Subject: Robotic lawn mower for private gardens

Hello,

We sell garden machines through specialist dealers and want a robotic lawn mower that looks after a family lawn unattended. It should keep up to 2,000 m² cut. We plan 60,000 a year and want a works cost of no more than 350 euros.

The gardens are real ones: slopes of 45%, hollows that leave one side of the machine 25 mm lower than the other, and passages 600 mm wide. It parks in a shelter 850 mm long and 320 mm high. The cut should be at least 200 mm wide, and the owner must be able to set the height from 25 to 50 mm without tools.

People carry it with one hand, so it may weigh 15 kg at most. The grip must stand a pull of 250 N with the machine hanging from it.

Two things exist already. The battery is our 18 V, 5 Ah pack, 100 × 48 × 76 mm. While mowing, the machine should draw 22 W on average. The dock supplies 21 V at 2.2 A through two sprung contacts, 10 mm high, which press inward with 10 N each. They need live faces 125 mm apart, centred 211 mm above the ground.

It lives outdoors from spring to autumn, in sun, rain and wet clippings, and owners will hose it down, so IPX5 please. Children and pets share the lawn. It must notice when it runs into something from any side, and the blades must stand still within 2 seconds of a stop command or of being lifted. Please work to EN 50636-2-107.

How you build it, and with whom, is up to you.

Kind regards

---

**What the slope and the hollows ask**

At the 15 kg limit the mower weighs 147 N. A 45% slope pulls back with 0.41 of that, and I allow 0.09 for rolling in grass: 74 N in all. A hard landing may put the whole weight on one wheel. The grip's 250 N acts along the machine, because it hangs nose down when carried by the tail.

**Two driven wheels and an axle that rocks**

Two rear wheels drive, and steer by their difference in speed. Two casters carry the nose. On a rigid front axle a 25 mm hollow would leave one wheel hanging. A single central caster follows the ground too, but never steadies the mower across a slope. So both casters sit on one beam that rocks ±5° on a pin, which allows 340 × sin 5° = 30 mm between them. Once the beam meets a stop, its track of 340 mm keeps the mower from tipping further.

The drive wheels are 244 mm over their lugs. Each needs 74 × 0.122 / 2 = 4.5 N m, which is the rating of a bought 42 mm brushless gearmotor. Wheels of 284 mm would just fit the shelter's height, but would need 5.2 N m. At 35 rpm the mower runs at 0.45 m/s. A 4 mm cross pin drives the hub. At the 9 N m peak it presses on the plastic slot with about 12 MPa. The gearbox's own bearings carry the wheel; their maker must confirm the finished mower's 126 N (12.8 kg) at 38 mm from the gearbox face, and at least twice that for a landing.

**Small blades on a disc**

A steel bar 200 × 40 × 2 mm, turning at 2,500 rpm, carries about 15 J into whatever it hits. A blade of 35 × 18 × 0.6 mm that swings freely on its screw carries 0.9 J and folds back. Three of them on a moulded disc cut a circle of 240 mm. Each pulls on its screw with 0.0026 kg × 0.103 m × (262 rad/s)² = 18 N. The 57 mm motor drives the disc directly; 0.2 N m at that speed is 52 W. A free-turning aluminium skid plate under the disc rides over the ground.

**Moving the cutter, not the mower**

Raising the chassis on its wheels would mean adjusting both axles. Instead the motor cup slides 40 mm on two 8 mm rods. One rod runs in two bushes. The other runs in a slot and only stops the cup turning. An M8 screw, geared 2:1 from a small motor, moves it at 2.3 mm/s. Without friction, 0.24 N m would give 1,200 N; a tenth of that still lifts the head's 16 N easily. The thread's 3° lead holds the height without a brake. A rubber bellows closes the floor round the moving cup.

**One dry box**

Separate boxes for battery, boards and motors would each need a seal and sealed connectors. One tub with a lid needs a single sponge cord, squeezed by a third under 14 screws. The battery stands between the wheel motors, the main board across the tail. Both halves are PP-GF30. Glass-filled nylon is stronger, but the cost aim keeps it for pieces with concentrated load: beam, motor housings, cutter cup, guides, and the disc with its cap and skid carrier.

**A shell that feels and a beam that drops**

A switch strip on the nose would miss bumps from the side and rear. Here the whole shell floats on four rubber mounts, and magnets in two hanging fingers move over three-axis Hall sensors. The shell gives roughly 6 N per mm, an estimate still to be tested. Its 10 mm of float therefore ends near 60 N. Of the wheels' rated push of 74 N, the 12.8 kg mower has 63 N left on the level, but only 11 N up a 45% slope. So the sensors must answer early in the float, at a threshold still to be worked out.

The beam's bore also lets it droop 7° when the nose leaves the ground. That takes two magnets 6 mm away from switches in the chassis. The stop button has two Hall switches of its own. Any of these brakes the blade past the controller, through a relay and resistors.

**Making 60,000 a year**

A 60,000 euro mould adds one euro to each mower in its first year, so nearly every shaped piece is injection moulded, with draft and even walls. Shell and console are ASA for the sun. Window and light ring are PC, the jog wheel PC-ABS. Gears and ball studs are acetal. The tyre is TPE moulded over its PP-GF30 wheel. Bellows, post sockets and start key are pressed in rubber or silicone.

Blades are stamped, hardened and ground; charging strips are stamped and bent; the skid plate is blanked and pressed. Caster rods are bent from 8 mm stainless rod. Disc hub and height screw are turned. The pivot and blade screws are headed, the stop spring is wound and the console gasket is die-cut. Motors, bearings, seals, mounts, switches, display and battery are bought. The three circuit boards are assembled to our layout.

**Cables that have to move**

Forks on the chassis floor keep the bundles away from the cutter, and the blade motor's lead has a loop for its 40 mm of travel. The console lead is long enough for the lid to stand beside the open tub. The charging cord loops on the lid and ends in a screwed plug, so the shell can come off.

**Order of assembly and service**

Cutter, drives, battery and main board go into the tub. The lid closes it, and then handle, beam, wheels and disc go on from outside. The shell is built separately and snaps onto four ball heads. Blades are changed from below: their screws come out through three holes in the skid plate, and the blades slide out sideways. Reaching the battery means lifting off the shell and undoing 14 case screws and four retainer screws. That is the price of one dry box.

**Check against the brief**

- Passage of 600 mm: fits, about 541 wide; steering with under 30 mm to spare on each side is to be tested.
- Shelter of 850 × 320 mm: met, about 753 long over the handle and 280 high.
- Mass: met, an estimated 12.8 kg of 15.
- Cut of 200 mm, 25 to 50 high: met, 240 wide and 20 to 60 high, set with the console's jog wheel.
- Hollows of 25 mm: met, 30 mm.
- Slope: motor torque met, 3.8 N m needed at 12.8 kg, 4.5 rated. Grip on wet grass to be tested: it takes a friction of 0.55 even with all weight on the drive wheels, whose true share is to be worked out.
- 2,000 m²: to be tested. 0.45 m/s × 0.24 m gives 390 m² an hour before overlap.
- Battery: fits. The 22 W draw is to be tested.
- Dock: met, faces 125 apart and centred 211 high.
- Grip: about 12 MPa in the handle at 250 N; the whole path into the chassis is to be tested.
- Bump sensing, 2 second stop, IPX5 and EN 50636-2-107: to be tested.
- Works cost: not costed; the 350 euros stay open until parts and moulds are priced. PP chassis halves, one mould for all four caster halves, one wheel for both sides and screws that form their own thread in plastic serve it.

Two weak spots remain. Lifting the tail alone does not drop the beam; only the tilt sensor and the unloaded wheels report it, through the controller. If that one failed, the blades would run on under a raised tail. So a second small controller must read both as well, and brake the blade by itself. It isn't in the model yet, whose circuit has only one; its place is on the main board. Before release, raising only the tail, on the level and on a slope, must be shown to stop the blades within 2 seconds, also while the first controller is made to ignore it and drive the blades on. And with full rock, full float and a caster swung outward together, the caster can graze the bumper's wall by a few millimetres. Before release, the bumper's wall must move outward there by a little more than that.

design.py (build123d, millimetres) builds the pieces and their assembly, and ends with product, the parts list, where each made piece names the folder of its shop programs. Its other words: bodies: what moves as one, the first standing still; joins: how the copies of a body hold; joints: a tree, each at 0 in the pose drawn; stops: copies that meet at the end of a range; loops: pins that close a linkage; couples: gears, screws, belts and cables; rolls: how it runs on the floor; springs: their two ends; cables: drawn only; order: each copy with the way it comes from, and how far; show: about six seconds of the product at work; along: threaded on before the wire is fixed; limbs: a latch, tab or flap that bends as part of its piece; yearly: how many are made in a year; spec: the ratings, loads, sizes and flows of such a product; drives: what moves each axis; tools: tool points with their payload. Part 1 of 4:

FILE: design.py
import math
from bisect import bisect
from functools import cache

from build123d import *


# ---------------------------------------------------------------- sketches and features that many pieces share
DRAFT = 1.0         # degrees, on moulded walls
SLIGHT = 0.5        # in bores
PILOT = 3.3         # for 4.2 screws in plastic
SMALL_PILOT = 2.3   # for 2.9 screws
CLEAR = 4.6         # passes a 4.2 or M4 screw
BOSS = 8.4
GRIP = 11.5         # depth of a pilot hole
TIGHT = 0.08        # interference of a press fit in plastic
ON_FLOOR = (Align.CENTER, Align.CENTER, Align.MIN)


def lean(height, angle=DRAFT):
    return abs(height) * math.tan(math.radians(angle))


def polar(r, angle):
    return r * math.cos(math.radians(angle)), r * math.sin(math.radians(angle))


def both(half):
    """A whole outline from the corners of its +x half."""
    return [*half, *[(-p[0], *p[1:]) for p in reversed(half) if p[0]]]


def pairs(places):
    """Each place and its twin across the middle."""
    return [(side * p[0], *p[1:]) for p in places for side in ((1, -1) if p[0] else (1,))]


def oblong(w, h, r=0, x=0, y=0):
    return [(x + i * w / 2, y + j * h / 2, r) for i, j in ((1, -1), (1, 1), (-1, 1), (-1, -1))]


def outline(corners, grow=0.0):
    """A sketch through corners (x, y) or (x, y, radius), grown all round by grow."""
    spots = [Vector(c[0], c[1]) for c in corners]
    ways = [(b - a) for a, b in zip(spots, spots[1:] + spots[:1])]
    sense = math.copysign(1, sum(p.cross(w).Z for p, w in zip(spots, ways)))
    bends = []
    for k, p in enumerate(spots):
        u, v = ways[k - 1].normalized(), ways[k].normalized()
        turn = math.atan2(u.cross(v).Z, u.dot(v))
        if abs(turn) < 1e-4:
            continue
        p += Vector(u.Y + v.Y, -u.X - v.X) * (sense * grow / (1 + u.dot(v)))
        slant, r = abs(math.tan(turn / 2)), corners[k][2] if len(corners[k]) > 2 else 0
        if r:
            r = max(min(r, 0.47 * min(ways[k - 1].length, ways[k].length) / slant) + grow * sense * math.copysign(1, turn), 0.3)
        bends.append((p - u * r * slant, p + (v - u).normalized() * r * (1 / math.cos(turn / 2) - 1), p + v * r * slant) if r else (p,))
    edges = []
    for bend, following in zip(bends, bends[1:] + bends[:1]):
        edges += [Edge.make_three_point_arc(*bend)] if len(bend) > 1 else []
        edges.append(Edge.make_line(bend[-1], following[0]))
    return Face(Wire(edges))


def stacked(*levels, on=Plane.XY):
    """A ruled loft through levels (corners, height, grow)."""
    return Solid.make_loft([on * Pos(Z=z) * outline(corners, grow).outer_wire() for corners, z, grow in levels], ruled=True)


def block(corners, z0, z1, grow=0.0, draft=DRAFT, on=Plane.XY):
    """An outline drawn out from z0 to z1, narrowing by its draft."""
    if not draft:
        return Solid.extrude(on * Pos(Z=z0) * outline(corners, grow), on.z_dir * (z1 - z0))
    return stacked((corners, z0, grow), (corners, z1, grow - lean(z1 - z0, draft)), on=on)


def peg(d, z0, z1, draft=DRAFT, at=(0, 0), on=Plane.XY):
    """A round boss or hole of diameter d at z0, narrowing toward z1."""
    seat = Plane(on.from_local_coords((*at[:2], z0)), on.x_dir, on.z_dir * math.copysign(1, z1 - z0))
    return Solid.make_cone(d / 2, d / 2 - lean(z1 - z0, draft), abs(z1 - z0), seat) if draft else Solid.make_cylinder(d / 2, abs(z1 - z0), seat)


def press_seat(d, mouth, floor, at):
    """A straight land at the floor, a lead-in, and a wider way to the mouth."""
    land, lead = (floor + math.copysign(long, mouth - floor) for long in (5.8, 6.1))
    return peg(d, land, floor, 0, at) + [peg(d, land, lead, -45, at), peg(d + 0.6, lead, mouth, -DRAFT, at)]


def lead_in(d, mouth, way, at=(0, 0), on=Plane.XY):
    """A chamfer of 30 degrees at the mouth of a bore that runs along way, 1 or -1."""
    return peg(d + 1.2, mouth, mouth + 1.5 * way, 30, at, on)


def rib(a, b, thick, z0, z1, draft=0.6, on=Plane.XY):
    """A rib from a to b, thick at its root z0."""
    side = Vector(b[1] - a[1], a[0] - b[0]).normalized() * thick / 2
    return block([(p[0] + s * side.X, p[1] + s * side.Y) for p, s in ((a, 1), (b, 1), (b, -1), (a, -1))], z0, z1, 0, draft, on)


def section(corners):
    """Half a section (radius, height) of a round piece, to revolve about z."""
    return Plane.XZ * outline(corners)


SIDE = Plane.YZ     # sketches in (y, z), drawn out along x
FRONT = Plane.XZ    # sketches in (x, z), drawn out along -y


def gusset(profile, thick, z0, z1, draft=0.6):
    """A rib along x with a profile (x, z), thick at its root z0."""
    ends = [(pick(p[0] for p in profile) + past, 0) for pick, past in ((min, -1), (max, 1))]
    return rib(*ends, thick, z0, z1, draft) & block(profile, -2 * thick, 2 * thick, 0, 0, FRONT)


# ---------------------------------------------------------------- the skin
# The nose points to -y, the mower's left is +x, the rear axle is at y = 0.
WALL = 2.8          # shell and covers
HEM_Z = 30          # the skin's lines start here, under all its edges
CROWN = 0.0006      # the back drops by CROWN x^2 to each side
BACK = [(-560, 113), (-425, 204), (-330, 236), (-200, 255), (-70, 258), (70, 248), (220, 225)]   # y, z along the middle
# Lines of the left half, a station a row from nose to tail: how many of the lower lines turn a corner there;
# hem, knee, ledge, shoulder, brow, crown, ridge, valley, edge of the back, y on the middle.
# None lies on the straight wall; a point without z lies on the back.
LINES = [
    (0, (0, -528), (0, -525, 108), (0, -519, 128), (0, -518, 141), (0, -497), (0, -485), (0, -475), (0, -467), (0, -460), -445),
    (0, (90, -519), (88, -516, 107), (86, -510, 128), (85, -509, 142), (73, -487), (56, -479), (42, -471), (31, -465), (22, -458), -441),
    (0, (181, -488), (178, -485, 106), (175, -478, 128), (173, -476, 145), (158, -460, 172), (124, -450, 186), (88, -444), (62, -442), (45, -440), -430),
    (0, (244, -439), (241, -436, 103), (235, -430, 124), (228, -426, 147), (208, -418, 173), (174, -410, 194), (120, -403, 208), (84, -402), (64, -402), -402),
    (0, (266, -379), (264, -378, 99), (258, -375, 120), (245, -373, 151), (226, -369, 170), (197, -363, 197), (140, -358, 218), (100, -356, 220), (87, -356), -356),
    (0, (271, -316), (268, -316, 94), (263, -315, 109), (249, -314, 158), (231, -314, 171), (206, -311, 200), (156, -308, 221), (115, -308, 217), (97, -306), -306),
    (5, (271, -258), (267, -258, 90), (256, -259, 102), (244, -263, 163), (223, -269, 175), (203, -271, 199), (169, -269, 217), (135, -263, 210), (104, -262), -262),
    (5, (266, -182), (261, -188, 98), (195, -203, 113), (190, -203, 181), (176, -204, 194), (170, -208, 199), (164, -211, 202), (157, -213, 205), (108, -214), -214),
    (4, (215, -146), (208, -154, 108), (192, -171, 118), (187, -171, 189), (172, -173, 204), (164, -174, 210), (156, -175, 216), (146, -176, 224), (112, -176), -176),
    (5, (197, -140), (195, -140, 109), (193, -139, 121), (188, -136, 200), (173, -137, 216), (162, -138, 224), (150, -137, 233), (137, -137, 239), (113, -137), -137),
    (0, (228, -108), None, None, (221, -103, 226), (204, -103, 242), (187, -103, 251), (163, -103, 259), (137, -103, 241), (113, -103), -103),
    (5, (269, -61), None, None, (261, -55, 258), (243, -55, 270), (218, -56, 276), (183, -56, 278), (136, -56, 240), (112, -56), -56),
    (0, (270, 0), None, None, (263, 0, 260), (245, 0, 272), (219, 0, 278), (182, 0, 280), (132, 0, 239), (111, 0), 0),
    (4, (266, 57), None, None, (259, 54, 253), (242, 52, 266), (214, 54, 274), (177, 56, 273), (127, 54, 237), (109, 54), 54),
    (0, (216, 128), None, None, (210, 123, 211), (200, 103, 255), (183, 101, 261), (160, 100, 258), (120, 100, 236), (104, 100), 96),
    (0, (170, 179), None, None, (165, 173, 203), (153, 138, 250), (143, 136, 250), (130, 133, 244), (110, 134, 233), (96, 130), 118),
    (5, (117, 213), None, None, (112, 206, 200), (96, 180), (88, 174), (80, 169), (70, 164), (58, 158), 132),
    (0, (61, 220), None, None, (58, 214, 200), (50, 189), (45, 183), (40, 177), (34, 171), (28, 165), 140),
    (0, (0, 222), None, None, (0, 216, 200), (0, 191), (0, 185), (0, 179), (0, 173), (0, 166), 144),
]
BLENDS = [0, 4, 5, 4, 4, 0, 0, 9, 6, 0, 0]   # width of each line's blend; 0 is a flowing line


def back_z(x, y):
    """Height of the back, on a smooth curve through BACK."""
    k = min(max(bisect(BACK, (y,)) - 1, 0), len(BACK) - 2)
    rate = [(b[1] - a[1]) / (b[0] - a[0]) for a, b in zip(BACK, BACK[1:])]
    slope = [rate[0], *((p + q) / 2 for p, q in zip(rate, rate[1:])), rate[-1]]
    (y0, z0), (y1, z1) = BACK[k], BACK[k + 1]
    return hermite(z0, slope[k] * (y1 - y0), z1, slope[k + 1] * (y1 - y0), (y - y0) / (y1 - y0)) - CROWN * x * x


def hermite(a, da, b, db, t):
    return a * ((1 + 2 * t) * (1 - t) ** 2) + da * (t * (1 - t) ** 2) + b * (t * t * (3 - 2 * t)) + db * (t * t * (t - 1))


def on_back(x, y):
    return Vector(x, y, back_z(x, y))


def padded(rows):
    """The rows with their mirrored neighbours across the middle."""
    return [[Vector(-p.X, p.Y, p.Z) for p in rows[1]], *rows, [Vector(-p.X, p.Y, p.Z) for p in rows[-2]]]


@cache
def skin_net():
    """The lines as a net, three rows to a station."""
    rows = []
    for _, hem, *lines, middle in LINES:
        hem, edge = Vector(*hem, HEM_Z), lines[-1]
        wall = [hem + (Vector(lines[2]) - hem) * f for f in (0.4, 0.55)]
        row = [wall[k] if p is None else Vector(p) if len(p) == 3 else on_back(*p) for k, p in enumerate(lines)]
        rows.append([hem, *row, Vector(edge[0] / 2, (edge[1] + middle) / 2), Vector(0, middle)])
    rows, net = padded(rows), []

    def way(i, j, side):
        before, after = rows[i][j] - rows[i - 1][j], rows[i + 1][j] - rows[i][j]
        smooth = before.normalized() * after.length + after.normalized() * before.length
        return ((before, after)[side] if j < LINES[i - 1][0] or smooth.length < 1e-6 else smooth).normalized()

    for i in range(1, len(LINES)):
        for t in (0, 1 / 3, 2 / 3):
            net.append([hermite(a, way(i, j, 1) * (b - a).length, b, way(i + 1, j, 0) * (b - a).length, t) for j, (a, b) in enumerate(zip(rows[i], rows[i + 1]))])
    net.append(rows[-2])
    return [[*r[:8], on_back(r[8].X, r[8].Y), Vector(r[9].X, r[9].Y, back_z(0, r[9].Y)), on_back(0, r[10].Y)] for r in net]


def inset(net, depth):
    """The net moved inward by depth, mitred at its creases."""
    rows, moved = padded(net), []
    for before, row, after in zip(rows, rows[1:], rows[2:]):
        moved.append([])
        for j, p in enumerate(row):
            sides = [(after[j] - before[j]).cross(row[k + 1] - row[k]).normalized() for k in (j - 1, j) if 0 <= k < len(row) - 1] if j < len(row) - 2 else []
            sides = sides or [Vector(0, back_z(0, p.Y - 1) - back_z(0, p.Y + 1), 2).normalized()]
            normal = (sides[0] + sides[-1]) / (1 + sides[0].dot(sides[-1]))
            moved[-1].append(p - Vector(normal.X, normal.Y, normal.Z * bool(j)) * depth)
    return moved


def meridian(row, blends):
    """One section from the hem to the middle: straight between creases, blended at them."""
    poles = []
    for j, (p, r) in enumerate(zip(row, blends)):
        poles += [p + (row[k] - p) * min(r / (row[k] - p).length, 1 / 3) if k != j else p for k in (j - 1, j, j + 1)] if r else [p]
    return poles


@cache
def skin(depth=0.0):
    """The solid under the skin, or under a surface that lies depth inside it."""
    net = padded([meridian(row, BLENDS) for row in inset(skin_net(), depth)])
    rows = [[(a + b * 4 + c) / 6 for a, b, c in zip(*net[k:k + 3])] for k in range(len(net) - 2)]
    spans = len(rows[0]) - 3
    half = Shell.make_loft([Wire([Edge.make_bspline(row, [0] * 3 + list(range(spans + 1)) + [spans] * 3, 3)]) for row in rows]).face()
    sides = [half, half.mirror(Plane.YZ)]
    floor = Face(Wire([side.edges().sort_by(lambda e: e.bounding_box().max.Z)[0] for side in sides]))
    return Solid(Shell([*sides, floor])).fix()


# ---------------------------------------------------------------- shell: body, covers and bumpers
SEAM = 0.4          # each panel stands back from its seam by this
LEDGE = (3.0, 5.6)  # the body runs on under the covers, between these depths
COVER_SEAM = [(212, -438, 60), (233, -398, 90), (239, -335, 200), (229, -264, 30), (179, -206, 20), (175, -145, 25), (190, -121, 60),
              (246, -56, 12), (250, 5, 200), (244, 52, 40), (212, 95, 15), (157, 128, 8), (100, 89, 3), (91, 15, 500)]
NOSE_SEAM = [(0, -351), (72, -353, 12), (95, -422, 200), (105, -472, 3), (136, -484)]
HATCH_SEAM = [(81, -68), (67, -154, 400), (50, -268, 25), (0, -274, 300)]
HATCH_REAR = [(46, -47, 15), (0, -46)]
NOSE_CORNER = [(146, -480), (148, -545), (0, -545)]
COVER = both([*NOSE_SEAM, (178, -466, 90), *COVER_SEAM, *HATCH_SEAM])
HATCH = both([*HATCH_SEAM[::-1], *HATCH_REAR])
NOSE = both([*NOSE_SEAM, *NOSE_CORNER])
PLATE = both([(0, -280), (48, -280, 10), (68, -338, 8), (0, -341)])
LAMP_SEAM = [(146, -486), (181, -471, 90), (202, -454)]
LAMP = [*LAMP_SEAM, (204, -445), (178, -466, 90), NOSE_CORNER[0]]
LAMP_Z, LAMP_SUNK = (145, 151), 0.6
RECESS = both([*NOSE_CORNER[:0:-1], *LAMP_SEAM, (204, -445), *COVER_SEAM, HATCH_SEAM[0], *HATCH_REAR])
# Openings in the ledge
LIGHTENING = [[(112, -335, 12), (185, -345, 12), (205, -385, 20), (170, -428, 12), (118, -420, 12)], [(100, -180, 12), (150, -165, 12), (165, -75, 12), (150, 50, 12), (118, 50, 12)],
              [(24, -112, 12), (80, -125, 12), (72, -222, 12), (24, -222, 12)]]
NOSE_OPENING = both([(38, -395, 10), (62, -410, 10), (62, -488, 10)])
# Edges seen from the side (y, z) and from behind (x, z)
HEM, HEM_CREASE, HEM_BEVEL = 47, 60, (0.3, 0.8)      # under its crease the hem is drawn in, from and to
BUMPER_HEM = [(-300, HEM - 0.3), (-348, HEM + 0.3, 3), (-356, HEM + 3.5, 3), (-560, HEM + 5.5)]
BUMPER_SEAM = [(-322, HEM - 8), (-329, 60, 20), (-357, 95, 60), (-374, 117, 5), (-445, 119, 8), (-458, 129, 8), (-560, 131)]
# The arch's rear edge stands clear of the lugs by the shell's whole float
ARCH = [(-143, 20), (-137, 120), (-132, 178, 30), (-118, 197, 60), (-56, 252, 25), (42, 253, 30), (112, 203, 60), (138, 172.5, 5), (133, 148, 8), (137, 20)]
ARCH_X = 180
LEDGE_FOOT = [(-142, 180), (-142, 195), (-120, 208), (-120, 180)]     # at the waist the ledge ends blunt
TAIL_SEAM = both([(0, 211), (89, 210, 6), (111, 199, 8), (154, 198, 200), (250, 189)])
TAIL_HEM = both([(0, 149), (90, 146, 20), (103, 140, 10), (144, 86, 12), (160, 86, 30), (250, 120)])
TAIL_Y = 100
TAIL_LIP = [(103.6, 189, 142.6), (143.6, 172, 90)]      # the free edge of a lip that turns in along each slant of that hem
TUCK = [(40, -500), (100, -544)]    # the bumper's chin is drawn in: z, and y on the middle
TUCK_ENDS = (230, -478)
PROUD = 1.0         # the bumper stands out from the body
# The console's window
WINDOW_PLANE = Plane((0, 0, 245), (1, 0, 0), (0, 0.125, 1))
WINDOW = both([(0, -22), (47, -14, 14), (55, 92, 300), (51, 178, 8), (0, 180)])
WINDOW_BEVEL = both([(0, -51), (58, -44, 18), (66, 92, 300), (61, 186, 12), (0, 188)])
# Screw seats (x, y, z) of the covers, in wells of the body
COVER_SEATS = pairs([(208, -322, 171), (150, -442, 165), (140, -200, 200), (186, -30, 256), (163, 108, 238)])
HATCH_SEATS = pairs([(56, -88, 240), (30, -246, 234)])
PLATE_SEATS = pairs([(40, -312, 223)])
NOSE_SEATS = pairs([(60, -376, 203), (84, -468, 156)])
SEATS = COVER_SEATS + HATCH_SEATS + PLATE_SEATS + NOSE_SEATS
WELL = 11
DRAIN, DRAIN_AT = 5, (0, -165)     # in the ledge; it is drilled where the sprue stood
# The bumpers' screws lie along y (x, y of the seat, z)
BUMPER_SEATS = pairs([(0, -506, 116), (100, -493, 116), (188, -452, 116)])
TAIL_SEATS = pairs([(85, 193, 188), (160, 156, 186)])
LUG, LUG_WIDE = 3.6, 28
# Ribs of the body back each wing of the front bumper, and its tongue lies behind the body's wall (x of the bearing face; y, z on the seam)
WING_RIBS, WING_TONGUES = pairs([(266.7, -335, 67), (250.9, -395, 117)]), pairs([(264, -353, 90)])
LAP = (6, 2.6, 55, 9)       # each of these: deep, thick at its root, from its root to the seam, and past the seam
# The shell floats on four posts (x, y, z of the foot), each a rubber mount with a ball stud on top
POSTS = pairs([(158, -290, 130), (172, 82, 165)])
MOUNT_D, MOUNT_H, MOUNT_PLATE, MOUNT_STUD = 25, 20, 2, (6, 18)     # rubber buffer mount 25 x 20 with two studs M6 x 18
SOCKET_Z = 54       # from a post's foot to the floor of its well
BALL_Z = 61
BALL = 12
SOCKET_HOLE, POST_WELL = 17, 27
FLOAT, SIDE_FLOAT = 10, 6
# Two fingers hang from the body into fences on the chassis, which end the float. Each has a magnet in its tip, over a three-axis Hall sensor
FINGERS, FINGER, FINGER_Z, FENCE_TOP = [(0, -312), (88, 136)], 14.6, 188, 196
MAGNET = (10, 4)
LEAD_CLIP, CORD_D = (-25, -389, 205), 5     # a fork under the ledge grips the charging cord
# The charging tower
TOWER = (58.5, -509, -356)     # half its width and its front, at the foot; its rear
TOWER_FOOT, TOWER_CORNER = 145, 13
TOWER_LEAN, TOWER_EDGE, TOWER_BLEND = (6.5, 10), (7, 17), (9, 3.5)     # at its sides and at its front
TOWER_TOP = Plane((0, -430, 218), (1, 0, 0), (0, -0.115, 1))
SCOOP = both([(27, 175, 7), (33, 225)])
HOLDER_AT = (35, -473, 195)     # the holder's screw
RAIL = [(45, -63, 1, -10, 2.2), (53, -62.5, 0.5, -9.8, 2), (62.3, -56, -2, -8.6, -0.2)]     # x; y and z from and to, on the tower's top
STRIP = (46, 3.2, 0.8)          # the charging strip's face: long, high, thick
STRIP_TAIL, STRIP_REACH, STRIP_BEND = 6.3, 26, 1.6    # a tab 6.3 x 0.8 to IEC 61210 for a push-on terminal
TAB_HOLE, TAB_HOLE_AT, TAB_CORNER = 1.7, 4.3, 1       # the terminal latches in this hole
STRIP_AT = (RAIL[-1][0] + 0.3, -28, -7.6)


def upright(corners, grow=0.0, z0=HEM_Z - 5):
    return block(corners, z0, 300, grow, 0)


def arches(edge=ARCH):
    return [block(edge, side * ARCH_X, side * 300, 0, 0, SIDE) for side in (1, -1)]


def under_bumper_seam(grow):
    return block([*BUMPER_SEAM, (-560, 20), (BUMPER_SEAM[0][0], 20)], -300, 300, grow, 0, SIDE)


def under_tail_seam(grow):
    return block([*[p for p in TAIL_SEAM if p[0] >= 0], (250, 20), (-250, 20), *[p for p in TAIL_SEAM if p[0] < 0]], -TAIL_Y, -260, grow, 0, FRONT)


def hem_bevel(depth):
    """What the bevel takes off the hem of a wall whose face lies at depth."""
    crease = skin(depth).split(Plane.XY.offset(HEM_CREASE), Keep.BOTTOM).faces().sort_by(Axis.Z)[-1].outer_wire()
    middle, reach = (0, -270, HEM_CREASE), 265
    rims = [Pos(Z=drop) * crease.scale(1 - drawn / reach, about=middle) for drawn, drop in zip(HEM_BEVEL, (0, HEM - 2 - HEM_CREASE))]
    return block(oblong(600, 440, 0, 0, -340), HEM - 2, HEM_CREASE, 0, 0) - Solid.make_loft(rims, ruled=True)


def funnel(grow, below=0):
    """The bevel round the console."""
    return stacked((WINDOW, -below, grow), (WINDOW_BEVEL, 12 - below, grow), (WINDOW_BEVEL, 30, grow + 4), on=WINDOW_PLANE)


def hollowed(outer, inner):
    """What lies between two solids that stand on one floor."""
    (floor, *outside), (opening, *inside) = (solid.faces().sort_by(lambda face: max(v.Z for v in face.vertices())) for solid in (outer, inner))
    return Solid(Shell([*outside, *inside, Face(floor.outer_wire(), [opening.outer_wire()])])).fix()


def wells(grow):
    """The wells for screws and posts, grown by their wall."""
    floors = [(WELL, x, y, z) for x, y, z in SEATS] + [(POST_WELL, x, y, z + SOCKET_Z + WALL) for x, y, z in POSTS]
    return [peg(d + 2 * grow, z - grow, 295, -DRAFT, (x, y)) for d, x, y, z in floors]


def finger(at, *braces):
    """A tube that is shut at the top, so that no rain reaches its magnet; braces (angle, reach) stiffen it."""
    (d, high), foot = MAGNET, FENCE_TOP + 3
    webs = [Pos(*at) * Rot(Z=angle) * gusset(both([(7, foot), (reach, 228), (reach, 260)]), 2.7, 260, FINGER_Z) for angle, reach in braces]
    return peg(FINGER, FINGER_Z, 260, -SLIGHT, at) + webs - [peg(d + 0.2, FINGER_Z, FINGER_Z + high, SLIGHT, at), peg(d - 0.8, FINGER_Z, 260, SLIGHT, at)]


def lead_clip():
    x, y, z = LEAD_CLIP
    return rib((x - 7, y), (x + 7, y), 2.4, z - 7, 230, -0.6) - block(oblong(CORD_D - 0.4, 6, 0, x, y), z + CORD_D / 2, z - 8, 0, -DRAFT)


def bumper_lug(x, y, z, way):
    """A hanging plate with an open slot, which the bumper's screw clamps."""
    ends = [(x + side * LUG_WIDE / 2, y + way * LUG / 2) for side in (-1, 1)]
    plate = rib(*ends, LUG, z, z + 70, -0.5) + rib(*ends, LUG, z, z - 7, 0.5)
    return plate - block([(x - 2.5, z - 8), (x + 2.5, z - 8), (x + 2.3, z + 2.3, 2), (x - 2.3, z + 2.3, 2)], -y + 8, -y - 8, 0, 0, FRONT)


def lap(x, y, z, turn=0):
    """A rib on a side wall that reaches down across a seam and ends in a lead-in; turned by 90 degrees, it reaches rearward."""
    deep, thick, long, reach = LAP
    profile = [(-deep - lean(long + reach, 0.6), long), (2, long), (2, 3), (0, 3), (-0.1, -reach / 2), (-deep / 2, -reach), (-deep, -reach)]
    return Pos(x, y, z) * Rot(X=turn) * Rot(Z=180 * (x < 0)) * gusset(profile, thick, long, -reach, SLIGHT)


@cache
def body_outside():
    """The body's outer face, with its ledge, wells and window."""
    with BuildPart() as hollows:
        add(upright(RECESS, SEAM))
        add(skin(LEDGE[0]), mode=Mode.SUBTRACT)
        add([*wells(0), funnel(0)])
    return skin() - hollows.part


@cache
def make_body(drilled=True):
    with BuildPart() as plan:
        add(block(oblong(600, 800, 0, 0, -150), HEM, 290, 0, 0))
        add([under_bumper_seam(SEAM), under_tail_seam(SEAM), *arches()], mode=Mode.SUBTRACT)
        add([peg(POST_WELL + 3 * WALL, z + SOCKET_Z - 1, 240, 0, (x, y)) for x, y, z in POSTS])     # the rear wells reach whole into the arches
        add([block(oblong(LUG_WIDE + 2, LUG + 2, 0, x, y + LUG / 2), z - 8, 140, 0, 0) for x, y, z in BUMPER_SEATS])
        add([block(oblong(LUG_WIDE + 2, LUG + 2, 0, x, y - LUG / 2), z - 8, 220, 0, 0) for x, y, z in TAIL_SEATS])
        add(block(oblong(FINGER + 4, 44, 0, FINGERS[1][0], FINGERS[1][1] + 12), FINGER_Z - 1, 220, 0, 0))
        openings = [NOSE_OPENING, *LIGHTENING, *[[(-x, y, r) for x, y, r in corners] for corners in LIGHTENING]]
        add([upright(corners, 0, 140) for corners in openings], mode=Mode.SUBTRACT)
        add([peg(CLEAR, z + 1, z - 4, 0, (x, y)) for x, y, z in SEATS] + [peg(DRAIN, 240, 290, 0, DRAIN_AT)] * drilled, mode=Mode.SUBTRACT)
        add(block(WINDOW, 0.1, -3, -0.3, -11, WINDOW_PLANE), mode=Mode.SUBTRACT)
        add([peg(SOCKET_HOLE, z + SOCKET_Z - 1, z + SOCKET_Z + 4, 0, (x, y)) for x, y, z in POSTS], mode=Mode.SUBTRACT)
        add([block(oblong(3, 6, 1, x, y - POST_WELL / 2 + 3.2), z + SOCKET_Z - 1, z + SOCKET_Z + 4, 0, 0) for x, y, z in POSTS], mode=Mode.SUBTRACT)     # the wells drain past their sockets
    with BuildPart() as inner_features:
        add(upright(RECESS, SEAM + WALL))
        add(arches(LEDGE_FOOT), mode=Mode.SUBTRACT)
        add(skin(LEDGE[1]), mode=Mode.SUBTRACT)
        add([*wells(WALL), funnel(2, 1.8)])
        add([finger(FINGERS[0], (0, 33), (90, 40)), finger(FINGERS[1], (90, 30)), lead_clip()])
        add([bumper_lug(*p, 1) for p in BUMPER_SEATS] + [bumper_lug(*p, -1) for p in TAIL_SEATS])
    with BuildPart() as body:
        add(hollowed(body_outside(), skin(WALL) - inner_features.part))
        add(plan.part, mode=Mode.INTERSECT)
        add(hem_bevel(0), mode=Mode.SUBTRACT)
        add([lap(*p) & skin(WALL - PROUD) for p in WING_RIBS])
    return body.part


def bosses(seats):
    return [peg(BOSS, z, 295, -0.6, (x, y)) - peg(PILOT, z, z + 40, SLIGHT, (x, y)) for x, y, z in seats]


def panel(corners, seats):
    """A piece of the skin within its seam, with screw bosses underneath."""
    with BuildPart() as piece:
        add(upright(corners, -SEAM))
        add(skin(), mode=Mode.INTERSECT)
        add(skin(WALL) - bosses(seats), mode=Mode.SUBTRACT)
    return piece.part


def make_top_cover():
    with BuildPart() as cover:
        add(panel(COVER, COVER_SEATS))
        extrude(Pos(Z=200) * outline(PLATE, SEAM), 100, dir=(0, 0, 1), mode=Mode.SUBTRACT)
    return cover.part


def make_hatch():
    return panel(HATCH, HATCH_SEATS)


def make_name_plate():
    return panel(PLATE, PLATE_SEATS)


@cache
def make_left_lamp_blank():
    with BuildPart() as blank:
        add(block(LAMP, *LAMP_Z, -0.1))
        add(skin(LAMP_SUNK), mode=Mode.INTERSECT)
        add(skin(WALL + 0.1), mode=Mode.SUBTRACT)
    return blank.part


def make_right_lamp_blank():
    return mirror(make_left_lamp_blank(), Plane.YZ)


def skin_z(x, y):
    return max(p.Z for p, _ in skin().find_intersection_points(Axis((x, y, 0), (0, 0, 1))))


def tower_rim(k, side, front, r):
    """Station k round half the tower, from its front to its rear, so far out at the side and the front."""
    w, f = TOWER[0] + side, TOWER[1] - front
    if k <= 6:
        return (w - r) * k / 6, f
    if k <= 10:
        return tuple(Vector(w - r, f + r) + Vector(polar(r, 22.5 * (k - 10))))[:2]
    return w, f + r + (TOWER[2] - f - r) * (k - 10) / 18


@cache
def tower(depth):
    """The charging tower with its blend into the nose, or what lies depth inside it."""
    roof, meridians = TOWER_TOP.offset(-depth), []
    top_z = lambda y: roof.origin.Z - (y - roof.origin.Y) * roof.z_dir.Y / roof.z_dir.Z
    for k in range(29):
        def at(z, out=(0, 0), r=TOWER_CORNER):
            return Vector(*tower_rim(k, *[o - depth - (z - TOWER_FOOT) * lean(1, a) for o, a in zip(out, TOWER_LEAN)], r - depth / 2), z)

        x, y = tower_rim(k, 0, 0, TOWER_CORNER)
        top, front = top_z(y + 6 * (k < 14)), min(max((10 - k) / 4, 0), 1)
        high = max(top - skin_z(x, y) + depth, 8)
        foot, edge = top - high, min(TOWER_EDGE[0] + (TOWER_EDGE[1] - TOWER_EDGE[0]) * front - depth, high / 2)
        toe = at(foot, TOWER_BLEND, TOWER_CORNER + 4)
        toe.Z = min(skin_z(toe.X, toe.Y) - depth * 1.3, foot) - 1.5
        crest = [at(top), at(top, [depth - e for e in TOWER_EDGE], TOWER_CORNER - 3)]
        poles = [Vector(toe.X, toe.Y, 122 + depth), toe - Vector(0, 0, 8), toe, toe, at(foot + 0.5), at(foot + min(9, high / 3)), at(top - edge), *[Vector(p.X, p.Y, top_z(p.Y)) for p in crest]]
        meridians.append(Wire([Edge.make_bspline(poles, [0] * 3 + list(range(7)) + [6] * 3, 3)]))
    half = Shell.make_loft(meridians).face()
    sides = [half, half.mirror(Plane.YZ)]
    rims = [[side.edges().sort_by(key)[0] for side in sides] for key in (lambda e: e.bounding_box().max.Z, lambda e: -e.bounding_box().min.Z, lambda e: -e.bounding_box().min.Y)]
    low, high = [Edge.make_line(*[e.vertices().sort_by(Axis.Y)[-1] for e in rim]) for rim in rims[:2]]
    return Solid(Shell([*sides, *[Face(Wire([*rim, *ends])) for rim, ends in zip(rims, ([low], [high], [low, high]))]])).fix()


def scoop(depth):
    """The shallow recess in the tower's front, which runs out over its edge."""
    face = Plane((0, TOWER[1] + depth - 1.2, TOWER_FOOT), (1, 0, 0), (0, -1, lean(1, TOWER_LEAN[1] + 2))) * Pos(Y=-TOWER_FOOT)
    floor = [(-506, 150), (-493.5, 211.4, 17), (-460, 215.4), (-460, 150)]
    walls = [(SCOOP, z, depth * 0.6 + grow) for z, grow in ((-18, -2.5), (-3, -2), (2.5, 3.5))]
    return stacked(*walls, on=face) - block(floor, -50, 50, -depth, 0, SIDE)


@cache
def nose_outside():
    with BuildPart() as outside:
        add(tower(0))
        add(scoop(0), mode=Mode.SUBTRACT)
        add(skin())
        add([block(oblong(20, 30, 2, x, -467), HOLDER_AT[2] - 1, 230, 0, -DRAFT) for x in (57, -57)], mode=Mode.SUBTRACT)
    return outside.part


def make_nose_panel():
    with BuildPart() as room:
        add(tower(WALL))
        add(scoop(WALL), mode=Mode.SUBTRACT)
        add(skin(WALL))
        add(bosses(NOSE_SEATS + pairs([(*HOLDER_AT[:2], HOLDER_AT[2] + WALL)])), mode=Mode.SUBTRACT)
    with BuildPart() as nose:
        add(upright(NOSE, -SEAM, BUMPER_SEAM[-1][1]))
        add(nose_outside(), mode=Mode.INTERSECT)
        add(room.part, mode=Mode.SUBTRACT)
    return nose.part


def make_charging_strip():
    """The face looks along +x from the origin; the blade runs inward."""
    long, high, t = STRIP
    rise = STRIP_BEND + t + 0.3
    with BuildPart() as strip:
        extrude(FRONT * outline([(-STRIP_REACH, 0), (0, 0, STRIP_BEND + t), (0, rise + high), (-t, rise + high), (-t, t, STRIP_BEND), (-STRIP_REACH, t)]), STRIP_TAIL / 2, both=True)
        add(block(oblong(long, high, 0.8, 0, rise + high / 2), -t, 0, 0, 0, SIDE))
        chamfer(strip.edges().filter_by(Axis.Z).group_by(Axis.X)[0], TAB_CORNER)
        with Locations((TAB_HOLE_AT - STRIP_REACH, 0)):
            Hole(TAB_HOLE / 2)
    return strip.part


STRIP_PLACES = [TOWER_TOP.location * Pos(side * STRIP_AT[0], *STRIP_AT[1:]) * Rot(Z=90 - 90 * side) for side in (1, -1)]
HOLDER_FACE = [(-434, 212), (-489, 205), (-496, 161, 6), (-426, 203, 3)]
HOLDER_FLARE = [[(-431, 211, 3), (-488, 190, 14), (-494, 162, 5), (-427, 204, 3)], [(-438, 202.5, 1.5), (-481, 176, 4), (-484, 170.5, 2), (-435.5, 199.5, 1.5)]]
HOLDER_HOLLOW = [[(-432.5, 207.5, 1), (-485, 187.5, 6), (-489.5, 167.7, 2), (-430.5, 204.7, 1)], [(-440.2, 200.3, 0.4), (-479.3, 177.6, 2), (-481.5, 173.4, 0.8), (-439.4, 199.2, 0.4)]]


@cache
def make_left_strip_holder():
    rail, top = [(oblong(y1 - y0, z1 - z0, 2.5, (y0 + y1) / 2, (z0 + z1) / 2), x, 0) for x, y0, y1, z0, z1 in RAIL], TOWER_TOP.location
    with BuildPart() as holder:
        add(block(HOLDER_FACE, RAIL[0][0], 66, 0.3, DRAFT, SIDE))
        add(tower(-2.2), mode=Mode.INTERSECT)
        add(stacked((HOLDER_FLARE[0], 50, 0), (HOLDER_FLARE[1], 69, 0), on=SIDE))
        add(top * stacked(*rail, on=SIDE))
        add(tower(-0.15), mode=Mode.SUBTRACT)
        add(top * stacked((oblong(59, 5.8, 1, -30.5, -3.1), 44, 0), (oblong(52, 3.8, 1, -29.5, -3.6), 59.3, 0), on=SIDE), mode=Mode.SUBTRACT)
        add(stacked((HOLDER_HOLLOW[0], 50, 0), (HOLDER_HOLLOW[1], 65.5, 0), on=SIDE), mode=Mode.SUBTRACT)
        x, y, z = HOLDER_AT
        add(block(oblong(13, WALL, 0, y, z + WALL / 2), 54, x - 6, lean(54 - x, SLIGHT) - 0.02, SLIGHT, SIDE))    # the tab under the tower's top
        add(block([(x - 7, y - 2.5), (x + 2.3, y - 2.3, 2), (x + 2.3, y + 2.3, 2), (x - 7, y + 2.5)], z - 1, z + 4, 0, 0), mode=Mode.SUBTRACT)
        add(STRIP_PLACES[0] * make_charging_strip(), mode=Mode.SUBTRACT)
    return holder.part


def make_right_strip_holder():
    return mirror(make_left_strip_holder(), Plane.YZ)


def chin(depth):
    """What lies ahead of the bumper's drawn-in chin."""
    x, y = TUCK_ENDS
    rims = [Wire([Edge.make_three_point_arc((-x, y + depth, z), (0, middle + depth * 1.2, z), (x, y + depth, z)), *Wire.make_polygon([(x, y + depth, z), (x, -580, z), (-x, -580, z), (-x, y + depth, z)], False).edges()]) for z, middle in TUCK]
    return Solid.make_loft(rims, ruled=True)


def level_bosses(seats, way):
    return [peg(BOSS, -y, -y + way * 40, -0.6, (x, z), FRONT) - peg(PILOT, -y, -y + way * 39, SLIGHT, (x, z), FRONT) for x, y, z in seats]


@cache
def bumper_outside():
    return skin(-PROUD) - chin(0) - block([*BUMPER_HEM, (-560, 20), (-300, 20)], -300, 300, 0, 0, SIDE) - hem_bevel(-PROUD)


def make_front_bumper():
    with BuildPart() as bumper:
        add(under_bumper_seam(-SEAM))
        add(bumper_outside(), mode=Mode.INTERSECT)
        add(skin(WALL - PROUD) - chin(WALL) - level_bosses(BUMPER_SEATS, 1), mode=Mode.SUBTRACT)
        add([lap(*p, 90) & skin() for p in WING_TONGUES])
    return bumper.part


def tail_lips():
    (x0, y0, z0), (x1, y1, z1) = TAIL_LIP
    return [rib((s * x0, z0), (s * x1, z1), 2.8, -225, -y1, 0.5, FRONT) - block([(y0 + 1, z0 + 3), (y1 - 1, z1 - 3), (TAIL_Y, z1), (TAIL_Y, z0 + 3)], -200, 200, 0, 0, SIDE) for s in (1, -1)]


def make_rear_bumper():
    with BuildPart() as bumper:
        add(under_tail_seam(-SEAM))
        add(block([*[p for p in TAIL_HEM if p[0] >= 0], (250, 10), (-250, 10), *[p for p in TAIL_HEM if p[0] < 0]], 1 - TAIL_Y, -261, 0, 0, FRONT), mode=Mode.SUBTRACT)
        add(arches(), mode=Mode.SUBTRACT)
        add(skin(), mode=Mode.INTERSECT)
        add(skin(WALL) - [*level_bosses(TAIL_SEATS, -1), *tail_lips()], mode=Mode.SUBTRACT)
    return bumper.part


def make_ball_stud(tapped=True):
    """The head of a post; a 17 mm spanner screws it onto the mount's upper stud."""
    top, (d, long) = BALL_Z - MOUNT_H, MOUNT_STUD
    with BuildPart() as stud:
        revolve(section([(0, 0), (6.1, 0), (5.7, long + 5, 10), (4.2, top - 11, 10), (4.2, top), (0, top)]), Axis.Z)
        with BuildSketch():
            RegularPolygon(8.5, 6, major_radius=False)
        extrude(amount=3.5)
        with Locations((0, 0, top)):
            Sphere(BALL / 2)
        add([peg(5, 0, top + 2.5, 0.6), *[peg(d, 0, long + 2, 0), peg(5, 0, long + 5, 0)] * tapped], mode=Mode.SUBTRACT)
    return stud.part


def make_post_socket():
    """Sits in the floor of a well of the body and snaps over a ball stud."""
    centre = BALL_Z - SOCKET_Z
    with BuildPart() as socket:
        revolve(section([(0, -2.2), (11, -2.2, 0.8), (11, 0), (SOCKET_HOLE / 2, 0), (SOCKET_HOLE / 2, WALL), (10.5, WALL), (8, WALL + 3), (0, WALL + 3)]), Axis.Z)
        with Locations((0, 0, centre)):
            Sphere(BALL / 2 + 2.4)
            Sphere(BALL / 2, mode=Mode.SUBTRACT)
        revolve(section([(0, -2.2), (8, -2.2), (5, centre - 4), (5, centre), (0, centre)]), Axis.Z, mode=Mode.SUBTRACT)
    return socket.part


def tube(outside, inside, long):
    with BuildPart() as piece:
        Cylinder(outside / 2, long, align=ON_FLOOR)
        Hole(inside / 2)
    return piece.part


def make_mount_plate():
    """One of a mount's two steel plates; its stud points to -z."""
    (d, long), r, c = MOUNT_STUD, MOUNT_D / 2 - 0.3, 0.7
    with BuildPart() as plate:
        revolve(section([(0, -long), (d / 2 - c, -long), (d / 2, c - long), (d / 2, 0), (r, 0), (r, MOUNT_PLATE), (0, MOUNT_PLATE)]), Axis.Z)
    return plate.part


def make_mount_rubber():
    with BuildPart() as rubber:
        add(peg(MOUNT_D, MOUNT_PLATE, MOUNT_H - MOUNT_PLATE, 0))
    return rubber.part


# ---------------------------------------------------------------- drive wheels; z runs outward from the wheel's inner face
AXLE_Z = 122
WHEEL_X = 208
TYRE_R, TYRE_W, TREAD = 117, 40, 4
LUGS, LUG_FOOT, LUG_TOP = 20, 5.5, 3.6      # two staggered rows
RIM = 3.0
RING_TOP = 44
COVER_Z = 32.5      # the wheel cover lies on a ledge here
COVER_WALL = 2.6
NOTCH_R, SPOKE_R, RING_R, PAD_R = 84, 97, 104, 110
WEB_R = 78
SHAFT, SHAFT_END = 12, 24
DRIVE_PIN, DRIVE_PIN_Z, DRIVE_BOSS = (4, 30), -2.2, 5     # a dowel across the shaft lies in a slot of the hub
HUB, HUB_END = 19.5, 27.5
POCKET = (50, 88, 12, 4)    # from and to this radius, wide, deep
DISH = ((30, 31), (100, 43))    # the cover's face: radius, height
BARB = 1.0


def turned_by(corners, angle):
    c, s = polar(1, angle)
    return [(x * c - y * s, x * s + y * c, r) for x, y, r in corners]


def sixfold(notch, spoke_r, pad=None):
    """An outline with a notch, or every other time a pad, between each two spokes; the first stands at the top."""
    return [p for k in range(6) for p in turned_by([*(pad if pad and k % 2 == 0 else notch), (*polar(spoke_r + 1.5, 120), spoke_r)], 60 * k)]


RING_INSIDE = sixfold([(31, 92, 3), (19, NOTCH_R, 3), (-19, NOTCH_R, 3), (-31, 92, 3)], SPOKE_R)
RING_OUTSIDE = sixfold([(30, 101, 3), (17, 93, 3), (-17, 93, 3), (-30, 101, 3)], RING_R + 1, [(33, 100, 3), (25, PAD_R - 2, 3), (0, PAD_R, 100), (-25, PAD_R - 2, 3), (-33, 100, 3)])


def d_section(d, flat):
    """A shaft with a flat toward +y."""
    y = flat - d / 2
    x = math.sqrt(d * d / 4 - y * y)
    return Face(Wire([Edge.make_three_point_arc((-x, y), (0, -d / 2), (x, y)), Edge.make_line((x, y), (-x, y))]))


def flat_on(d, flat, z0, z1):
    """What is milled off a shaft to leave that flat."""
    return block(oblong(d, d, 0, 0, flat), z0, z1, 0, 0)


def barb_windows():
    """Openings under the three catches for the wheel cover."""
    return [Rot(Z=a) * block(oblong(14, 2.6, 0, 0, NOTCH_R - 1.3), COVER_Z - RIM - 1, COVER_Z + COVER_WALL + 0.1, 0.1, 2) for a in (0, 120, 240)]


def wheel_ring():
    """The pale ring that stands through the tyre's face, as a solid."""
    return stacked((RING_OUTSIDE, TYRE_W - RIM, 0), (RING_OUTSIDE, TYRE_W + 1.5, -0.15), (RING_OUTSIDE, RING_TOP, -2.2))


def drive_boss():
    """What stands out of the wheel's inner face round the drive pin."""
    d, long = DRIVE_PIN
    return peg(HUB, 0, -DRIVE_BOSS) + [block(oblong(long + 7, d + 6.8, 2), 0, -DRIVE_BOSS), *[rib((x, -13), (x, 13), 2.2, 0, 1 - DRIVE_BOSS) for x in (13, -13)]]

@cache
def make_wheel():
    core_r, face, ledge = TYRE_R - TREAD, TYRE_W - RIM, COVER_Z - RIM
    with BuildPart() as back:       # the wheel is cored out from its inner face
        revolve(section([(WEB_R - 2, 0), (core_r - RIM + 0.3, 0), (core_r - RIM - 0.3, ledge), (WEB_R + RIM, ledge)]), Axis.Z)
        add(peg(2 * (core_r - RIM - 0.3), ledge, face - RIM))
        add(block(RING_OUTSIDE, face - RIM, RING_TOP - 2.6, -2.7, 3))
        add(block(RING_INSIDE, ledge, RING_TOP, 2.6, -3), mode=Mode.SUBTRACT)
        with PolarLocations(0, 12, 15):
            add(rib((WEB_R - 6, 0), (core_r, 0), 2.2, RING_TOP, 3), mode=Mode.SUBTRACT)
    with BuildPart() as wheel:
        revolve(section([(0, 0), (core_r + 0.3, 0), (core_r - 0.3, face), (0, face)]), Axis.Z)
        add(wheel_ring())
        add(stacked((RING_INSIDE, COVER_Z, 0), (RING_INSIDE, RING_TOP - 1, 0.25), (RING_INSIDE, RING_TOP, 1.2)), mode=Mode.SUBTRACT)
        revolve(section([(0, RIM), (WEB_R - 4.5, RIM), (WEB_R, COVER_Z), (0, COVER_Z)]), Axis.Z, mode=Mode.SUBTRACT)
        add(back.part, mode=Mode.SUBTRACT)
        add([peg(HUB, 0, HUB_END, 0.6), drive_boss()])
        with PolarLocations(0, 12):
            add(rib((HUB / 2 - 2, 0), (WEB_R - 1, 0), 2.2, RIM - 1, 23))
        add([peg(SHAFT + 0.15, -DRIVE_BOSS, SHAFT_END, 0), block(oblong(*DRIVE_PIN[::-1]), 0, -DRIVE_BOSS, 0.07, -SLIGHT)], mode=Mode.SUBTRACT)
        add([peg(6.6, SHAFT_END, HUB_END, 0), peg(SHAFT + 1.5, -DRIVE_BOSS, 0.7 - DRIVE_BOSS, 45)], mode=Mode.SUBTRACT)
        catch = COVER_Z + COVER_WALL + 0.1
        add(barb_windows(), mode=Mode.SUBTRACT)
        with PolarLocations(0, 3):
            add(block([(NOTCH_R + 0.6, catch), (NOTCH_R - BARB, catch), (NOTCH_R - BARB + 0.05, catch + 0.6), (NOTCH_R + 0.6, catch + 4)], -5, 5, 0, 0, SIDE))
    return wheel.part


def make_tyre():
    core_r, face, mid = TYRE_R - TREAD, TYRE_W - RIM, TYRE_W / 2
    lug = [(TYRE_R - 1, -LUG_FOOT / 2), (AXLE_Z, -LUG_TOP / 2), (AXLE_Z, LUG_TOP / 2), (TYRE_R - 1, LUG_FOOT / 2)]
    with BuildPart() as tyre:
        revolve(section([(core_r + 0.3, 0), (TYRE_R - 1.4, 0), (TYRE_R - 0.4, 1), (TYRE_R, mid), (TYRE_R - 0.4, TYRE_W, 2.5), (WEB_R, TYRE_W), (WEB_R, face), (core_r - 0.3, face)]), Axis.Z)
        add(wheel_ring(), mode=Mode.SUBTRACT)
        with PolarLocations(0, LUGS, 90):
            add(block(lug, mid, TYRE_W - 2))
        with PolarLocations(0, LUGS, 90 + 180 / LUGS):
            add(block(lug, mid, 2))
    return tyre.part


def wheel_cover_body(depth):
    """Six spokes with a pocket each, scoops between them and a six-sided hub."""
    (r0, z0), (r1, z1) = DISH
    slope = (z1 - z0) / (r1 - r0)
    near, far, wide, deep = POCKET
    spoke = Plane((0, 0, z0 - r0 * slope), (1, 0, slope), (-slope, 0, 1))
    pocket = oblong(far - near, wide, 2, (near + far) / 2 + 5)
    scooped = [(-9, 56, 4), (9, 56, 4), (30, 100, 2), (-30, 100, 2)]
    hexagon = [(*polar(35, 60 * k), 17) for k in range(6)]
    with BuildPart() as body:
        revolve(section([(0, 20 - depth), (r1 + 5, 20 - depth), (r1, z1 - depth), (r0 - 10, z0 - 10 * slope - depth), (0, z0 - 10 * slope - depth)]), Axis.Z)
        add(stacked((hexagon, 25, 1.5 - depth), (hexagon, RING_TOP - 1.5 - depth, -6 - depth * 0.8), (hexagon, RING_TOP - depth, -8.5 - depth * 0.4)))
        add(peg(34 + depth, RING_TOP - 0.8 - depth, RING_TOP, -30), mode=Mode.SUBTRACT)
        with PolarLocations(0, 6):
            add(stacked((pocket, -deep - depth, depth * 0.6 - 1), (pocket, 3, depth * 1.1 + 2.5), on=spoke), mode=Mode.SUBTRACT)
            add(stacked((scooped, COVER_Z + COVER_WALL - depth, depth * 0.5 - 2), (scooped, 46, depth * 1.3 + 7)), mode=Mode.SUBTRACT)
    return body.part


def make_wheel_cover():
    with BuildPart() as cover:
        add(block(RING_INSIDE, 21, 50, -0.15))
        add(wheel_cover_body(0), mode=Mode.INTERSECT)
        add(wheel_cover_body(COVER_WALL), mode=Mode.SUBTRACT)
    return cover.part


# ---------------------------------------------------------------- wheel motors, in the wheels' frame
GEARBOX, GEARBOX_FACE, GEARBOX_LONG, MOTOR_LONG = 42, -18, 48, 62
GEARBOX_HOLES = [polar(17.5, 45 + 90 * k) for k in range(4)]
PAD_X = 162         # the chassis's face for a motor housing
HOUSING, HOUSING_HOLES = 48, [(i * 25.5, j * 25.5) for i in (1, -1) for j in (1, -1)]
SEAL, SEAL_W = 22, 7
RING_SEAT = 4.4     # depth of the chassis's counterbore for the housing's O-ring


def make_wheel_gearmotor():
    with BuildPart() as motor:
        end = GEARBOX_FACE - GEARBOX_LONG
        revolve(section([(0, end - MOTOR_LONG), (19.5, end - MOTOR_LONG, 2), (19.5, end), (GEARBOX / 2, end), (GEARBOX / 2, GEARBOX_FACE, 0.5), (SHAFT / 2, GEARBOX_FACE), (SHAFT / 2, GEARBOX_FACE - 20), (0, GEARBOX_FACE - 20)]), Axis.Z)
        add([peg(4, GEARBOX_FACE, GEARBOX_FACE - 10, 0, p) for p in GEARBOX_HOLES], mode=Mode.SUBTRACT)
    return motor.part


def make_wheel_shaft():
    with BuildPart() as shaft:
        add(peg(SHAFT, GEARBOX_FACE - 20, SHAFT_END, 0))
        add([peg(DRIVE_PIN[0], -SHAFT, SHAFT, 0, (0, DRIVE_PIN_Z), SIDE), peg(6, SHAFT_END, SHAFT_END - 16, 0)], mode=Mode.SUBTRACT)
    return shaft.part


def make_motor_housing():
    pad, front = PAD_X - WHEEL_X, GEARBOX_FACE + 3
    with BuildPart() as housing:
        add(block(oblong(63, 63, 6), pad, pad + 3.5))
        add([peg(HOUSING + 1.4, pad, front), peg(HOUSING, pad, pad - 8, 0.5), peg(SEAL + 4.8, front, front + SEAL_W + 0.5)])
        with PolarLocations(0, 4):
            add(gusset([(23, pad + 3), (30.5, pad + 3), (24, pad + 20), (23, pad + 20)], 2.2, pad + 3, pad + 20))
        add(peg(GEARBOX + 0.2, GEARBOX_FACE, pad - 8, -0.5), mode=Mode.SUBTRACT)
        add([peg(SEAL, front, front + SEAL_W + 1, 0), lead_in(SEAL, front + SEAL_W + 0.5, -1), peg(16, GEARBOX_FACE, front, 0)], mode=Mode.SUBTRACT)
        add([peg(CLEAR - 0.2, GEARBOX_FACE, front, 0, p) for p in GEARBOX_HOLES] + [peg(CLEAR, pad, pad + 4, 0, p) for p in HOUSING_HOLES], mode=Mode.SUBTRACT)
    return housing.part


def shaft_seal(bore):
    with BuildPart() as seal:
        revolve(section([(bore / 2, 0), (bore / 2 + 1.5, 0), (bore / 2 + 1.5, 4.5), (SEAL / 2 - 1.5, 4.5), (SEAL / 2 - 1.5, 0), (SEAL / 2, 0), (SEAL / 2, SEAL_W), (bore / 2 + 1, SEAL_W), (bore / 2, 2)]), Axis.Z)
    return seal.part


# ---------------------------------------------------------------- chassis
CASE = 3.2          # its wall
TUB = both([(92, -402, 25), (102, -330, 60), (148, -235, 60), (150, 62, 40), (100, 176, 25)])
TUB_DRAFT = 2
SPLIT = 165         # the halves meet here
FLOOR, LOW_FLOOR, STEP_Y = 100, 75, (-64, -40)
FLANGE, FLANGE_T = 5.5, 4.4
CORD, GROOVE, GROOVE_AT = 3.5, (3.8, 2.3), 1
RIM_LUGS = pairs([(45, -412), (109, -352), (159, -190), (160, -55), (159.5, 48), (130, 134)])
LUG_Z = 151.4
HANDLE_SCREWS, HANDLE_Z = pairs([(77, 187)]), (92, 113)     # two columns take a case screw from above and a screw of the handle from below
HANDLE_WALL, SPIGOT = 3, 7.6      # the columns' ends stand in the handle's wall
CASE_SCREWS, CASE_CLEAR = RIM_LUGS + HANDLE_SCREWS, 5.4
DOWELS, DOWEL = pairs([(160, -122)]), (5, 8)     # the lid's pins, at half its length: the left one in a hole, the right one in a slot
PIVOT = (0, -418, 145.5)    # the beam's pin leaves its boss here
PIN = 10
# The pin's far end lies in a pier, whose two pockets are open to the ground: its faces along y, the pockets' width and roof
PIER_Y, PIER_WIDE, PIER_ROOF = (-397.2, -374.1, -369.9, -355), 13.3, 153.2
POST_PAD = 7.2      # a mount's nut clamps this
VENT_AT, SWITCH_AT, INLET_AT = (0, 100), (40, 100), (0, -368)       # breather and main switch under the tail; the charging socket on the lid
SWITCH_D, SWITCH_TRAVEL, INLET_D, INLET_FLANGE = 19, 2, 16, 3
# Lifted off the ground, the beam droops on its pin by so many degrees, and takes two magnets away from Hall switches behind the front wall
DROOP, LIFT_MAGNETS, LIFT_SENSORS, LIFT_Z = 7, pairs([(32, -410)]), pairs([(32, -394.5)]), 134
HALL_SWITCH, HALL_FLANGE, LONG_MAGNET = (12, 6, 6), (8, 2.5), (8, 10)       # the flange: to its hole, and thick
CUTTER_Y = -185
COLLAR_R, COLLAR_TOP = 50, 128
FRAME_Z = COLLAR_TOP + 1.6
FRAME_SCREWS = pairs([(46, CUTTER_Y - 47), (64, CUTTER_Y + 28), (68, CUTTER_Y + 66)])
BEAD, SKIRT_Z = 0.4, 120     # a bead on the collar bites into the bellows; the guide frame's skirt reaches down over the collar
BATTERY, BATTERY_Y = (100, 48, 76), 12
BATTERY_PAD = (60, 16, 3)       # foam, squeezed to 2
BATTERY_TOP = LOW_FLOOR + CASE + BATTERY[2] + 2
RETAINER_SCREWS = [(i * 36, BATTERY_Y + j * 35) for i in (1, -1) for j in (1, -1)]
BOARD = 1.6
MAIN_BOARD, MAIN_Y, MAIN_Z = (176, 88), 140, 84
PLUGS = {"left": (66, 158), "blade": (44, 158), "height": (24, 158), "battery": (0, 158), "console": (-22, 158), "sensor": (-44, 158), "right": (-66, 158),
         "home": (26, 149), "left lift": (-37, 148), "right lift": (-48, 148), "charge": (-24, 145), "switch": (-2, 136)}     # x, z
TAIL_SENSOR = (83, 161)     # x, z, under the shell's rear magnet
CABLE_FORKS = [(-106.5, -220, 133, 11), (-106.5, -120, 134, 11), (104, -120, 147, 6)]     # x, y; floor and width of the slot
LID_TOP = 185
HUMP = both([(68, -262, 25), (84, -60, 100), (70, 166, 12)])
HUMP_TOP = 222
CONSOLE = Plane((0, 0, 235), (1, 0, 0), (0, lean(1, 6), 1))     # the console's deck
CONSOLE_DEEP = 23.4     # to the roof of the chassis
CONSOLE_SCREWS = pairs([(46, -24), (52, 104)])
SENSOR_BOARD, SENSOR_Z, SENSOR_PLUG_X = (170, 40), 168, -66
SENSOR_Y = FINGERS[0][1]
SENSOR_SCREWS = pairs([(40, SENSOR_Y + 12), (40, SENSOR_Y - 12)])


@cache
def tub(depth):
    """The lower chassis as a solid, or the room depth inside it."""
    with BuildPart() as piece:
        add(block(TUB, SPLIT, LOW_FLOOR - 5, -depth, TUB_DRAFT))
        add(block([(-450, FLOOR), (STEP_Y[0], FLOOR, 8), (STEP_Y[1], LOW_FLOOR, 8), (220, LOW_FLOOR), (220, 200), (-450, 200)], -200, 200, -depth, 0, SIDE), mode=Mode.INTERSECT)
    return piece.part


def toward_tub(x, y, reach):
    """The place reach inward from a lug on the rim."""
    way = Vector(0, -y) if abs(x) < 80 else Vector(-x, -y * 0.42 * (y > 100)) if y > -300 else Vector(-x, 15)
    return tuple(Vector(x, y) + way.normalized() * reach)[:2]


def pin_bore():
    return peg(PIN + 0.15, -PIVOT[1], -PIER_Y[2] - 0.5, 0, PIVOT[::2], FRONT)
